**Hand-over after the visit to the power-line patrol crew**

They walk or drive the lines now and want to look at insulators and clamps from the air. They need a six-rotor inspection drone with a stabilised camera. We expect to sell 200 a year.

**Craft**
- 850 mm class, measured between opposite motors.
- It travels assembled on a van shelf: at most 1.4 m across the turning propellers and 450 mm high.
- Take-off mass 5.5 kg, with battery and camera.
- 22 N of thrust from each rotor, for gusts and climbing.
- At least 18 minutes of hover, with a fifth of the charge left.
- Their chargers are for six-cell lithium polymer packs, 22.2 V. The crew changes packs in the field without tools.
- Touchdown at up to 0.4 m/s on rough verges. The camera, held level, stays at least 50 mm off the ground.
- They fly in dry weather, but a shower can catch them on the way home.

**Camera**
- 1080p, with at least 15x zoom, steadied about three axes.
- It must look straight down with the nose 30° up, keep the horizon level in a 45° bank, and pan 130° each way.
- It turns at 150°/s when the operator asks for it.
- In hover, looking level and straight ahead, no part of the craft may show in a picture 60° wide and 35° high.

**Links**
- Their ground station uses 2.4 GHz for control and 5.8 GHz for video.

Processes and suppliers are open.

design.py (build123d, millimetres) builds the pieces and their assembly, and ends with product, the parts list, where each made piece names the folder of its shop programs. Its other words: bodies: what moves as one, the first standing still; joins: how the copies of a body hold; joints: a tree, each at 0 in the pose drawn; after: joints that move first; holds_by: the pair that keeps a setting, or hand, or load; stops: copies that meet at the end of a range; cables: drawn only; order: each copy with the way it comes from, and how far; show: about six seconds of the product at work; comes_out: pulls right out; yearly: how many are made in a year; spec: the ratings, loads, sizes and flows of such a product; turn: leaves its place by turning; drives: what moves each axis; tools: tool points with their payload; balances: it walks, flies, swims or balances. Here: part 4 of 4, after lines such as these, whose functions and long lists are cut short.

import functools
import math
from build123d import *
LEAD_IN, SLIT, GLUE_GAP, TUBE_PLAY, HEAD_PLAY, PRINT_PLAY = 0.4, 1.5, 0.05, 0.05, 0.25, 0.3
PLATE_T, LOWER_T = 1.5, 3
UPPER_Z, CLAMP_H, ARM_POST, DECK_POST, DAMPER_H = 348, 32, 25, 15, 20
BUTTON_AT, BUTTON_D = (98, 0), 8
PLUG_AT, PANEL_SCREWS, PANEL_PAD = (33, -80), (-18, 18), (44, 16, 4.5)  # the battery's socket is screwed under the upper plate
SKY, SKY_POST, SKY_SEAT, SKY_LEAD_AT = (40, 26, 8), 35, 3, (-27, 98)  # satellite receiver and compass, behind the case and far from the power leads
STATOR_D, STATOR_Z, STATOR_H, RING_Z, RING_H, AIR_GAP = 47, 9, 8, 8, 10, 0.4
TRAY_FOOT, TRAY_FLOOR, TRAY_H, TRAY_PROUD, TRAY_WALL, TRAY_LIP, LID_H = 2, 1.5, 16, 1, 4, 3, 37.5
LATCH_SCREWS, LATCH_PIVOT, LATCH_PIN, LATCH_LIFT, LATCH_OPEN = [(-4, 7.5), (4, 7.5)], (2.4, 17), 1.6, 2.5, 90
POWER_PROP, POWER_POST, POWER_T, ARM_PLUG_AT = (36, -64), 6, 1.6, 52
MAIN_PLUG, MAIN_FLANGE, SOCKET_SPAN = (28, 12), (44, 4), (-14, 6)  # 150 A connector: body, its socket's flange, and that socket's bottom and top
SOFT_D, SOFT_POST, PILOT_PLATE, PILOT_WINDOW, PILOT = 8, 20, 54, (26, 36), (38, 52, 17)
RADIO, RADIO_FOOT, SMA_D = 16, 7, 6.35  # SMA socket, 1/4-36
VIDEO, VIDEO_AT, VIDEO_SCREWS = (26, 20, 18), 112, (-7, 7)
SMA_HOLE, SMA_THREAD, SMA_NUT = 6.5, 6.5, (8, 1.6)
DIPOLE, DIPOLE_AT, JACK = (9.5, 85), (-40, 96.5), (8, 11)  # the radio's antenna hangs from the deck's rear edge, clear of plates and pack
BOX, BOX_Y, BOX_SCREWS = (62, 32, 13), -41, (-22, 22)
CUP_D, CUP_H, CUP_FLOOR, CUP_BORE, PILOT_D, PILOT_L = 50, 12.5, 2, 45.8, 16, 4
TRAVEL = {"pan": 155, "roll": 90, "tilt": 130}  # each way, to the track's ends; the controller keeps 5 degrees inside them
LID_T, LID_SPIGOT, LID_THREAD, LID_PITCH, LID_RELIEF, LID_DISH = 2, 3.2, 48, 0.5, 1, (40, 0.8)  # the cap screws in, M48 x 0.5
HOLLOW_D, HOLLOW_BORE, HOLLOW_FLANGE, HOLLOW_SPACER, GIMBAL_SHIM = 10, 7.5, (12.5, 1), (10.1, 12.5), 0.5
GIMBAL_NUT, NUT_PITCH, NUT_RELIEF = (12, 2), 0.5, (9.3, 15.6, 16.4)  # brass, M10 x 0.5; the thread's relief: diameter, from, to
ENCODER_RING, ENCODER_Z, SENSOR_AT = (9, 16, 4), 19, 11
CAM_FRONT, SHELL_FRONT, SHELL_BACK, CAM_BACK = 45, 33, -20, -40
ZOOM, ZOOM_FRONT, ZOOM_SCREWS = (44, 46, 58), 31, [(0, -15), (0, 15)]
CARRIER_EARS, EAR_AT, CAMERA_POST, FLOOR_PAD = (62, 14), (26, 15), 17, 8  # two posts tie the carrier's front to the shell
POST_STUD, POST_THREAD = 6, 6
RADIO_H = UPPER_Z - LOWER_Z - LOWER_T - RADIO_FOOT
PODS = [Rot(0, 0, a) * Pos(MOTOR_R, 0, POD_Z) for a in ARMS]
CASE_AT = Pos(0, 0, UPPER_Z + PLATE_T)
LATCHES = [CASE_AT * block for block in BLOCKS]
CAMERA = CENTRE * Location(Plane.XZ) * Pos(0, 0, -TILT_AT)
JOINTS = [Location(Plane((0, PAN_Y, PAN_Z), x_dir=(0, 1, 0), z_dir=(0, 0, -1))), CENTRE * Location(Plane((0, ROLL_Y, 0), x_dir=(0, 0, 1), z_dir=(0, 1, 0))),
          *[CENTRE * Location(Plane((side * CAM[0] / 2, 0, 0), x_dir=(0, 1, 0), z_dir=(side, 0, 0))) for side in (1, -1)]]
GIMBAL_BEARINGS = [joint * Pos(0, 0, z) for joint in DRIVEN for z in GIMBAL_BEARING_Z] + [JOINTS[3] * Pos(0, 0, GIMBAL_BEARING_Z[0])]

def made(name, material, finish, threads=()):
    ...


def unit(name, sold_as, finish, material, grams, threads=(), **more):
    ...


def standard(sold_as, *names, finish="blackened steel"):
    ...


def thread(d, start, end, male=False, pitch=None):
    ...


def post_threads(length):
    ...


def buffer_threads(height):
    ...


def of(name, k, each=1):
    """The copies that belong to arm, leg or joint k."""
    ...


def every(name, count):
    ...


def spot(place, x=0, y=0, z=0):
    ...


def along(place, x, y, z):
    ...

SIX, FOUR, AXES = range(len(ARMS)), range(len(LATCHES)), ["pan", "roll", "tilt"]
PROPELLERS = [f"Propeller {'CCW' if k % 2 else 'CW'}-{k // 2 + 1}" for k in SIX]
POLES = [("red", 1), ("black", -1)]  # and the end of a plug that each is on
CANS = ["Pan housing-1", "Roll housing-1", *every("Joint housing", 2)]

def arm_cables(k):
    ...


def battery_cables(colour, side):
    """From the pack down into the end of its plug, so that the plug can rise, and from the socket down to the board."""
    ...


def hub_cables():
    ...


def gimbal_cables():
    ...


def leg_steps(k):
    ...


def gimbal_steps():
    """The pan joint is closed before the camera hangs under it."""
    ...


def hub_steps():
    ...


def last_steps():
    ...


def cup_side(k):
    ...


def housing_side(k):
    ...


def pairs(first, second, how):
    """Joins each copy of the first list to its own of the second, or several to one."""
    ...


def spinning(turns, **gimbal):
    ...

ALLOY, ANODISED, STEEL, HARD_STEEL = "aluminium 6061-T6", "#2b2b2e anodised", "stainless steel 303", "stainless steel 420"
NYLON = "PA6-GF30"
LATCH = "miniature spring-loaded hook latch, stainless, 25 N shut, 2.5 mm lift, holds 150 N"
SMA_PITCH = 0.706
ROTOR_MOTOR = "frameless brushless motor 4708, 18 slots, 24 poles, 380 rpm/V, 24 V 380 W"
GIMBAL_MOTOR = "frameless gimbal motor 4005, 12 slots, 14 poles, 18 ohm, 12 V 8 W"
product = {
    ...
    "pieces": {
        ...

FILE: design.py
        **made("Joint cap", ALLOY, ANODISED, [thread(LID_THREAD, (0, 0, LEAD_IN - LID_SPIGOT), (0, 0, -LID_RELIEF), True, LID_PITCH)]),
        **{k: v for name in ("Pan arm cover", "Yoke cover", "Camera carrier") for k, v in made(name, "aluminium 5052-H32", ANODISED).items()},
        **made("Camera shell", "aluminium 6063-T6", ANODISED), **made("Motor shaft", HARD_STEEL, "stainless steel"),
        **made("Hollow shaft", STEEL, "stainless steel", [thread(HOLLOW_D, (0, 0, NUT_RELIEF[2]), (0, 0, ENCODER_Z), True, NUT_PITCH)]),
        **made("Motor spring", "spring steel", "steel"), **made("Balance plate", "stainless steel 304", "stainless steel"),
        **made("Controller strap", "aluminium 5052-H32", "aluminium"),
        # Each bell and each propeller is balanced on a mandrel before it is fitted; the dab of putty is no piece
        **made("Propeller CW", NYLON, "#48484b plastic"), **made("Propeller CCW", NYLON, "#48484b plastic"), **made("Tee", "PA12", "#2b2b2e plastic"),
        **made("Pod cover", "PC", "#1a1a1c plastic"), **made("Lens", "PC", "#ff2418 plastic"), **made("Foot", "rubber EPDM", "black rubber"),
        **made("Battery tray", "PA12", "#2c2c2f plastic"), **made("Battery lid", "PA12", "#38383c plastic"),
        **{k: v for name in ("Battery pad", "Front pad", "Rear pad", "Damper bumper") for k, v in made(name, "foam", "black foam").items()},
        # The boards are coated with acrylic lacquer, with their sockets masked; the coat is no piece
        **made("Power board", "FR4", "black plastic"), **made("Light board", "FR4", "green plastic"), **made("Driver board", "FR4", "green plastic"),
        **unit("Motor stator", ROTOR_MOTOR, "copper", "copper", 58),
        **unit("Motor magnet ring", ROTOR_MOTOR, "steel", "steel", 26),
        **unit("Motor bearing outer ring", "ball bearing 694 ZZ, 4 x 11 x 4", "steel", "bearing steel 100Cr6", 1.3),
        **unit("Motor bearing inner ring", "ball bearing 694 ZZ, 4 x 11 x 4", "steel", "bearing steel 100Cr6", 0.5),
        **unit("Motor shim", "bearing shim 4.1 x 5.6 x 0.3", "steel", "spring steel", 0.03),
        **unit("Gimbal spacer", "ground bearing spacer 10.1 x 12.5 x 1.7", "steel", "stainless steel 304", 0.6),
        **unit("Gimbal shim", "bearing shim 10.1 x 12.5 x 0.5", "steel", "spring steel", 0.2),
        **unit("Gimbal wave washer", "wave washer 10.1 x 12.5 x 0.25, three waves, 0.55 free, 28 N at 0.3", "steel", "spring steel", 0.08, flexible=True),
        **unit("Gimbal nut", "brass panel nut M10 x 0.5, 12 across flats", "brass", "brass", 0.8,
               [thread(HOLLOW_D, (0, 0, 0), (0, 0, GIMBAL_NUT[1]), pitch=NUT_PITCH)]),
        **unit("Gimbal stator", GIMBAL_MOTOR, "copper", "copper", 28),
        **unit("Gimbal magnet ring", GIMBAL_MOTOR, "steel", "steel", 14),
        **unit("Encoder magnet", "diametric ring magnet 16 x 9 x 4, N38SH", "steel", "steel", 4.1),
        **standard("BEARING 6800", "Gimbal bearing outer ring", "Gimbal bearing inner ring", finish="steel"),
        **unit("Speed controller", "brushless speed controller 24 V 40 A with 5 V output, coated, in an insulating sleeve", "black plastic", "FR4", 9),
        **unit("Thermal pad", "self-adhesive thermal pad 29 x 11 x 1.5, 3 W/mK", "grey plastic", "silicone", 1.5),
        **unit("Battery", "lithium polymer battery 22.2 V 16 Ah 25 C with protection board, 125 A fuse and thermistor", "#3a3f48 plastic", "PVC", 1900),
        **unit("Battery strap", "hook-and-loop battery strap 20 x 450, non-slip, holds 200 N", "black fabric", "fabric", 6, flexible=True),
        **unit("Battery socket", "keyed two-pole connector, male, for a panel, 7 mm contacts, 150 A", "#d8b020 plastic", "PA6", 18,
               [thread(3, (x, 0, -PLATE_T), (x, 0, -PLATE_T - MAIN_FLANGE[1])) for x in PANEL_SCREWS]),
        **unit("Battery plug", "keyed two-pole anti-spark connector, female, with pull grip, 7 mm contacts, 150 A", "black plastic", "PA6", 20),
        **unit("Arm socket", "XT30 connector, female, 30 A", "#d8b020 plastic", "PA6", 1),
        **unit("Arm plug", "XT30 connector, male, sheathed, 30 A", "black plastic", "PA6", 1),
        **unit("Phase bush", "slit silicone cable bush for a 5.5 mm hole, 4 long", "black rubber", "silicone", 0.05),
        **unit("Pod bush", "slit silicone cable bush for a 7.5 x 12 hole, 19 long", "black rubber", "silicone", 0.3),
        **{k: v for name in ("Gimbal bush", "Receiver bush")
           for k, v in unit(name, "flanged silicone cable bush for a 9 mm hole", "black rubber", "silicone", 0.1).items()},
        **unit("Flight controller", "flight controller 5 V 2.5 W with gyro and barometer", "#161618 plastic", "ABS", 38),
        **unit("Satellite receiver", "cased satellite receiver with compass, 5 V 0.3 W", "#1a1a1c plastic", "ABS", 13),
        **unit("Radio", "control and telemetry radio 2.4 GHz, 5 V 1 W, with MMCX antenna port and spare SMA socket", "#343437 plastic", "ABS", 20,
               [thread(3, (0, 0, 0), (0, 0, POST_THREAD + 1)), thread(SMA_D, (0, 0, RADIO_H), (0, 0, RADIO_H + PLATE_T + 6), True, SMA_PITCH)]),
        **unit("Socket cap", "SMA dust cap", "gold", "brass", 4, [thread(SMA_D, (0, 0, 0), (0, 0, SMA_THREAD), pitch=SMA_PITCH)]),
        **unit("Antenna socket", "right-angle SMA bulkhead jack on 300 mm of RG178 with MMCX plug", "gold", "brass", 6,
               [thread(SMA_D, (0, 0, 0), (0, 0, -JACK[1]), True, SMA_PITCH)]),
        **unit("Antenna nut", "SMA panel nut 1/4-36", "gold", "brass", 0.3, [thread(SMA_D, (0, 0, 0), (0, 0, SMA_NUT[1]), pitch=SMA_PITCH)]),
        **unit("Radio antenna", "half-wave sleeve dipole antenna 2.4 GHz, 2 dBi, 85 long, SMA plug", "black plastic", "ABS", 7,
               [thread(SMA_D, (0, 0, 0), (0, 0, SMA_THREAD), pitch=SMA_PITCH)]),
        **unit("Video link", "video transmitter 5.8 GHz, 12 V 3 W with SMA socket", "#1a1a1c plastic", "aluminium", 16,
               [*[thread(3, (x, 0, 0), (x, 0, -POST_THREAD - 1)) for x in VIDEO_SCREWS],
                thread(SMA_D, (VIDEO_SCREWS[1], 0, -VIDEO[2]), (VIDEO_SCREWS[1], 0, -VIDEO[2] - 6), True, SMA_PITCH)]),
        **unit("Whip plug", "SMA whip antenna 5.8 GHz", "gold", "brass", 3, [thread(SMA_D, (0, 0, 0), (0, 0, SMA_THREAD), pitch=SMA_PITCH)]),
        **unit("Whip", "SMA whip antenna 5.8 GHz", "black plastic", "TPE", 1),
        **unit("Safety button", "lit push button M8, 5 V", "#303032 plastic", "PA6", 3, [thread(BUTTON_D, (0, 0, 0), (0, 0, -16), True, 0.75)]),
        **unit("Button nut", "panel nut M8 x 0.75", "steel", "brass", 1, [thread(BUTTON_D, (0, 0, 0), (0, 0, 2), pitch=0.75)]),
        **unit("Gimbal controller", "gimbal controller and interface box 12 V 5 W", "#55555a paint", "aluminium", 32,
               [thread(3, (x, 0, 0), (x, 0, POST_THREAD + 1)) for x in BOX_SCREWS]),
        **unit("Zoom block", "18x zoom camera block 1080p, 12 V 2.5 W", "#141416 plastic", "ABS", 120,
               [thread(2.5, (x, -ZOOM[1] / 2, z), (x, 5 - ZOOM[1] / 2, z)) for x, z in ZOOM_SCREWS]),
        **unit("Front glass", "18x zoom camera block 1080p, 12 V 2.5 W", "#0a0e14 plastic", "glass", 2),
        **unit("Inertial board", "inertial sensor module 12 V 0.2 W with regulator and bus interface", "green plastic", "FR4", 2),
        **unit("Latch base", LATCH, "stainless steel", "stainless steel 304", 2), **unit("Latch lever", LATCH, "stainless steel", "stainless steel 304", 3),
        **unit("Damper", "hollow silicone damper 24 x 20 for 13 mm holes, 3 N/mm", "#242426 rubber", "silicone", 7),
        **unit("Catch washer", "fender washer 3.2 x 16 x 1, black", "blackened steel", "stainless steel 304", 1.5),
        **unit("Soft mount", "rubber vibration damper 8 x 20, M3 both ends", "black rubber", "rubber", 1.5, buffer_threads(SOFT_POST)),
        **unit("Arm post", "aluminium standoff M3 x 25, male-female", ANODISED, "aluminium", 1.8, post_threads(ARM_POST)),
        **unit("Deck post", "aluminium standoff M3 x 15, male-female", "aluminium", "aluminium", 1.1, post_threads(DECK_POST)),
        **unit("Hanger post", "aluminium standoff M3 x 15, male-female", ANODISED, "aluminium", 1.1, post_threads(DECK_POST)),
        **unit("Receiver post", "aluminium standoff M3 x 35, male-female", ANODISED, "aluminium", 2.6, post_threads(SKY_POST)),
        **unit("Carrier post", "aluminium standoff M3 x 17, male-female", ANODISED, "aluminium", 1.3, post_threads(CAMERA_POST)),
        **unit("Board post", "aluminium standoff M3 x 6, male-female", ANODISED, "aluminium", 0.5, post_threads(POWER_POST)),
        **unit("Radio foot", "aluminium standoff M3 x 7, 14 across, male-female", "aluminium", "aluminium", 3, post_threads(RADIO_FOOT)),
        **unit("Driver spacer", "nylon spacer 2.2 x 4 x 3", "white plastic", "PA6", 0.02),
        # Screws, studs and plain nuts without a locking insert go in with medium thread lock, which is no piece
        **standard("ISO7380 M3x5", "Tray screw"), **standard("ISO7380 M3x8", "Lower screw", "Video screw"),
        **standard("ISO7380 M3x6", "Board screw", "Controller screw", "Deck screw", "Hanger screw", "Motor screw", "Damper screw",
                   "Catch screw", "Carrier post screw"),
        **standard("ISO7380 M3x10", "Panel screw"), **standard("ISO7380 M3x8", "Receiver screw", finish="stainless steel"),
        **standard("ISO7380 M3x6 with thread lock patch", "Upper screw", finish="stainless steel"), **standard("ISO7380 M3x6 with thread lock patch", "Box screw"),
        **standard("ISO7380 M3x16", "Propeller screw", finish="stainless steel"),
        **standard("ISO7380 M2.5x6", "Cover screw", "Pan base screw", "Cup screw", "Zoom screw", "Carrier screw", "Strap screw"),
        **standard("ISO4762 M3x6", "Root lock screw", "Pod lock screw", finish="stainless steel"),
        **standard("ISO4762 M3x10", "Collar screw", "Pod pinch screw", finish="stainless steel"),
        **standard("ISO4762 M3x12", "Root pinch screw", "Bracket bolt", "Strut screw", finish="stainless steel"),
        **standard("ISO4762 M3x14", "Tee bolt", finish="stainless steel"),
        **standard("ISO4762 M3x16", "Socket screw"), **standard("ISO4762 M3x30", "Tee cross bolt", finish="stainless steel"),
        **standard("ISO4762 M3x60", "Tie screw"),
        **standard("ISO4762 M4x25", "Leg bolt", finish="stainless steel"), **standard("ISO4762 M2x10", "Balance screw"),
        **standard("ISO4762 M2x8", "Driver screw", finish="stainless steel"), **standard("ISO4762 M2.5x10", "Tab screw", finish="stainless steel"),
        **standard("TAPPING 2.2x6.5", "Light screw"), **standard("TAPPING 2.2x9.5", "Latch screw", finish="stainless steel"),
        **standard("ISO10511 M3", "Bracket nut", "Tee nut", "Board nut", "Hanger nut", finish="stainless steel"),
        **standard("ISO10511 M4", "Leg nut", finish="stainless steel"),
        **standard("ISO4032 M3", "Deck nut", finish="stainless steel"), **standard("INSERT M3x4", "Tray insert", finish="brass"),
        **standard("DIN6799 3.2", "Motor clip"),
    },
    "bodies": {
        "frame": ["Lower plate-1"],
        **{f"propeller {k + 1}": [PROPELLERS[k], *[c for name in ("Bell", "Motor magnet ring", "Motor shaft", "Motor spring", "Motor shim",
                                                                 "Motor clip", "Propeller cap") for c in of(name, k)],
                                  *of("Motor bearing inner ring", k, 2), *of("Propeller screw", k, 2)] for k in SIX},
        "pan": ["Pan arm-1", "Pan arm cover-1", *housing_side(0), *housing_side(1)],
        "roll": ["Yoke-1", "Yoke cover-1", "Gimbal bush-2", *cup_side(1), *housing_side(2), *housing_side(3)],
        "tilt": ["Camera shell-1", "Camera bezel-1", "Camera back-1", "Camera carrier-1", "Zoom block-1", "Front glass-1", "Inertial board-1",
                 *every("Tie screw", 4), *every("Carrier screw", 2), *every("Zoom screw", 2), *every("Carrier post", 2), *every("Carrier post screw", 2),
                 *cup_side(2), *cup_side(3)],
        "lid": ["Battery lid-1"],
        **{f"latch {k + 1}": of("Latch lever", k) for k in FOUR},
    },

    "joins": [
        *pairs(every("Motor bearing outer ring", 12), every("Motor base", 6), "press"),
        *pairs(every("Motor stator", 6), every("Motor base", 6), "glue"), *pairs(every("Motor magnet ring", 6), every("Bell", 6), "glue"),
        *pairs(every("Motor shaft", 6), every("Bell", 6), "press"),
        *pairs(every("Arm tube", 6), every("Root clamp", 6), "clamp"), *pairs(every("Arm tube", 6), every("Pod socket", 6), "clamp"),
        *pairs(every("Lens", 6), every("Pod cover", 6), "glue"),
        *pairs(every("Tray insert", 4), ["Battery tray-1"], "press"),  # knurled, and set in hot
        *[["Battery-1", pad, "rests"] for pad in every("Battery pad", 2)],
        *[[strap, held, "tie"] for strap in every("Battery strap", 2) for held in ("Battery-1", "Battery tray-1")],
        # The pads stick by their own adhesive, and the two modules by double-sided tape
        *pairs(every("Thermal pad", 6), every("Pod", 6), "glue"), *pairs(every("Speed controller", 6), every("Thermal pad", 6), "glue"),
        *pairs([*every("Battery pad", 2), "Front pad-1", "Rear pad-1"], ["Battery tray-1"], "glue"),
        *pairs(every("Damper bumper", 4), every("Catch washer", 4), "glue"),
        ["Flight controller-1", "Controller plate-1", "glue"], ["Inertial board-1", "Camera carrier-1", "glue"],
        *pairs(every("Arm socket", 6), ["Power board-1"], "solder"),
        *pairs(every("Leg tube", 2), every("Leg sleeve", 2), "clamp"), *pairs(every("Leg collar", 2), every("Leg sleeve", 2), "clamp"),
        *pairs(every("Tee", 2), every("Skid", 2), "clamp"), *pairs(every("Tee", 2), every("Leg tube", 2), "clamp"),
        *pairs(every("Foot", 4), every("Skid", 2), "press"),
        *pairs(every("Hollow shaft", 4), every("Rotor cup", 4), "press"),
        *pairs(every("Gimbal magnet ring", 3), every("Rotor cup", 3), "glue"), *pairs(every("Gimbal stator", 3), CANS[:3], "glue"),
        *pairs(every("Gimbal nut", 3), every("Hollow shaft", 3), "glue"),  # thread lock, which cures once the preload is set
        *pairs(every("Encoder magnet", 3), every("Hollow shaft", 3), "glue"), *pairs(every("Phase bush", 3), CANS[:3], "press"),
        *[[ring, CANS[i // 2], "press"] for i, ring in enumerate(every("Gimbal bearing outer ring", len(GIMBAL_BEARINGS)))],
        *[[damper, plate, "snap"] for damper in every("Damper", 4) for plate in ("Lower damper plate-1", "Upper damper plate-1")],
        *pairs(every("Damper skirt", 4), ["Lower damper plate-1"], "glue"),
        *pairs(every("Damper pin", 4), every("Damper", 4), "press"), ["Receiver bush-1", "Upper plate-1", "press"],
        *pairs(every("Pod bush", 6), every("Pod socket", 6), "press"), *pairs(every("Gimbal bush", 2), ["Lower damper plate-1", "Yoke-1"], "press"),
        ["Pan arm cover-1", "Pan arm-1", "glue"], ["Yoke cover-1", "Yoke-1", "glue"],
        ["Front glass-1", "Zoom block-1", "glue"],  # comes mounted in the bought block
    ],
    "joints": [
        *[{"name": f"rotor {k + 1}", "type": "hinge", "on": "frame", "moves": f"propeller {k + 1}", "at": list(spot(PODS[k], z=STATOR_Z)), "axis": [0, 0, 1]}
          for k in SIX],
        *[{"name": axis, "type": "hinge", "on": ["frame", *AXES][k], "moves": axis, "at": list(spot(JOINTS[k], z=CUP_H)), "axis": way,
           "range": [-TRAVEL[axis], TRAVEL[axis]]} for k, (axis, way) in enumerate(zip(AXES, ([0, 0, 1], [0, 1, 0], [1, 0, 0])))],
        *[{"name": f"latch {k + 1}", "type": "turn-slide", "on": "frame", "moves": f"latch {k + 1}",
           "at": list(spot(LATCHES[k], LATCH_PIVOT[0], 0, LATCH_PIVOT[1])), "axis": [0, 0, 1], "about": along(LATCHES[k], 0, 1, 0),
           "range": {"slide": [0, LATCH_LIFT], "turn": [0, LATCH_OPEN]}, "after": {f"latch {k + 1}.slide": LATCH_LIFT},
           "holds_by": of("Latch base", k) + of("Latch lever", k)} for k in FOUR],
        # Shut, the four latches hold the lid; open, a hand lifts it off.
        {"name": "lid", "type": "slide", "on": "frame", "moves": "lid", "at": list(spot(CASE_AT, z=TRAY_H)), "axis": [0, 0, 1], "range": [0, LID_H + 3],
         "comes_out": True, "holds_by": "hand",
         "after": {f"latch {k + 1}.{move}": to for k in FOUR for move, to in (("slide", LATCH_LIFT), ("turn", LATCH_OPEN))}},
    ],
    "stops": [{"joint": axis, "at": side * TRAVEL[axis], "between": [*of("Rotor cup", k), CANS[k]]} for k, axis in enumerate(AXES) for side in (-1, 1)],
    "drives": [
        *[{"joint": f"rotor {k + 1}", "by": of("Motor stator", k) + of("Motor magnet ring", k), "rated": 0.4, "peak": 0.6, "speed": 42000, "brake": False}
          for k in SIX],
        *[{"joint": axis, "by": (of("Gimbal stator", k) + of("Gimbal magnet ring", k))[::1 if k else -1], "rated": 0.12, "peak": 0.15, "speed": 180,
           "brake": False} for k, axis in enumerate(AXES)],
    ],
    "tools": [{"on": "Camera bezel-1", "at": list(spot(CAMERA, z=CAM_FRONT)), "payload_kg": 0}],
    "balances": True,
    # 22.2 V, 36 A in hover, 96 A at full thrust, 144 A for a second: cells -> protection board and 125 A fuse -> 8 AWG pair -> 150 A plug under the lid
    #   (the hard disconnect) -> power board -> six XT30 plugs, plus at the square end -> twisted 16 AWG pair in each arm -> 40 A speed controller
    #   -> three phases, limited to 16 A, and to 24 A for a second.
    # 5 V, 2 A, twice: fused converters on the power board -> two feeds -> flight controller -> satellite receiver with the compass, radio, safety button,
    #   each speed controller's signal lead, and a serial line over the power board to the gimbal controller.
    #   The radio's coaxial lead runs over the equipment deck to the dipole's socket; the capped socket on top of the radio is a spare, switched off.
    # 5 V, 60 mA: each speed controller -> its light board.
    # 12 V, 0.9 A: fused converter -> gimbal controller -> video link, and -> video harness -> zoom block.
    # 12 V, 2 A: fused converter -> gimbal controller -> bus through the hollow shafts -> pan, roll and tilt driver boards, with their 14-bit angle sensors
    #   -> three phases, 0.7 A; and from the tilt board's second socket through the tilt shaft -> inertial board, which reports over the same bus.
    # The safety button and the radio's kill switch cut the signal to all speed controllers. There are no brakes.
    # The bus has five 0.8 mm cores (two live, two return, one data), drawn as two leads, and the arms' pairs are drawn straight
    # No plug in the gimbal is larger than the bus's 5-way JST SH, 6.6 across its corners, so made-up leads pass the shafts.
    # Each signal cable, feed and gimbal motor's set of phases has several cores and a small plug, and is drawn as one lead
    "cables": [*[cable for k in SIX for cable in arm_cables(k)], *[cable for pole in POLES for cable in battery_cables(*pole)], *hub_cables(),
               *gimbal_cables()],
    # Leads are threaded with their plugs on, and laid in the arms' ducts before the covers; the battery's socket is soldered to the power board first,
    #   and the top is lowered over it; the straps are threaded through the tray's slots before the pack goes in
    "order": [*hub_steps(), *leg_steps(0), *leg_steps(1), *gimbal_steps(), *last_steps()],
    "show": [{"light": True, "seconds": 0.5}, {"move": spinning(3, tilt=110), "seconds": 1.5, "steady": True},
             {"move": spinning(6, pan=100, tilt=30), "seconds": 1.5, "steady": True},
             {"move": spinning(9, pan=-70, roll=30, tilt=-20), "seconds": 1.5, "steady": True},
             {"move": spinning(12, pan=0, roll=0, tilt=0), "seconds": 1.5, "steady": True}],
    "spec": {"grams": 5500, "volts": 22.2, "loads": [{"on": pod, "newtons": 22, "way": [0, 0, 1]} for pod in every("Pod", 6)]},
}
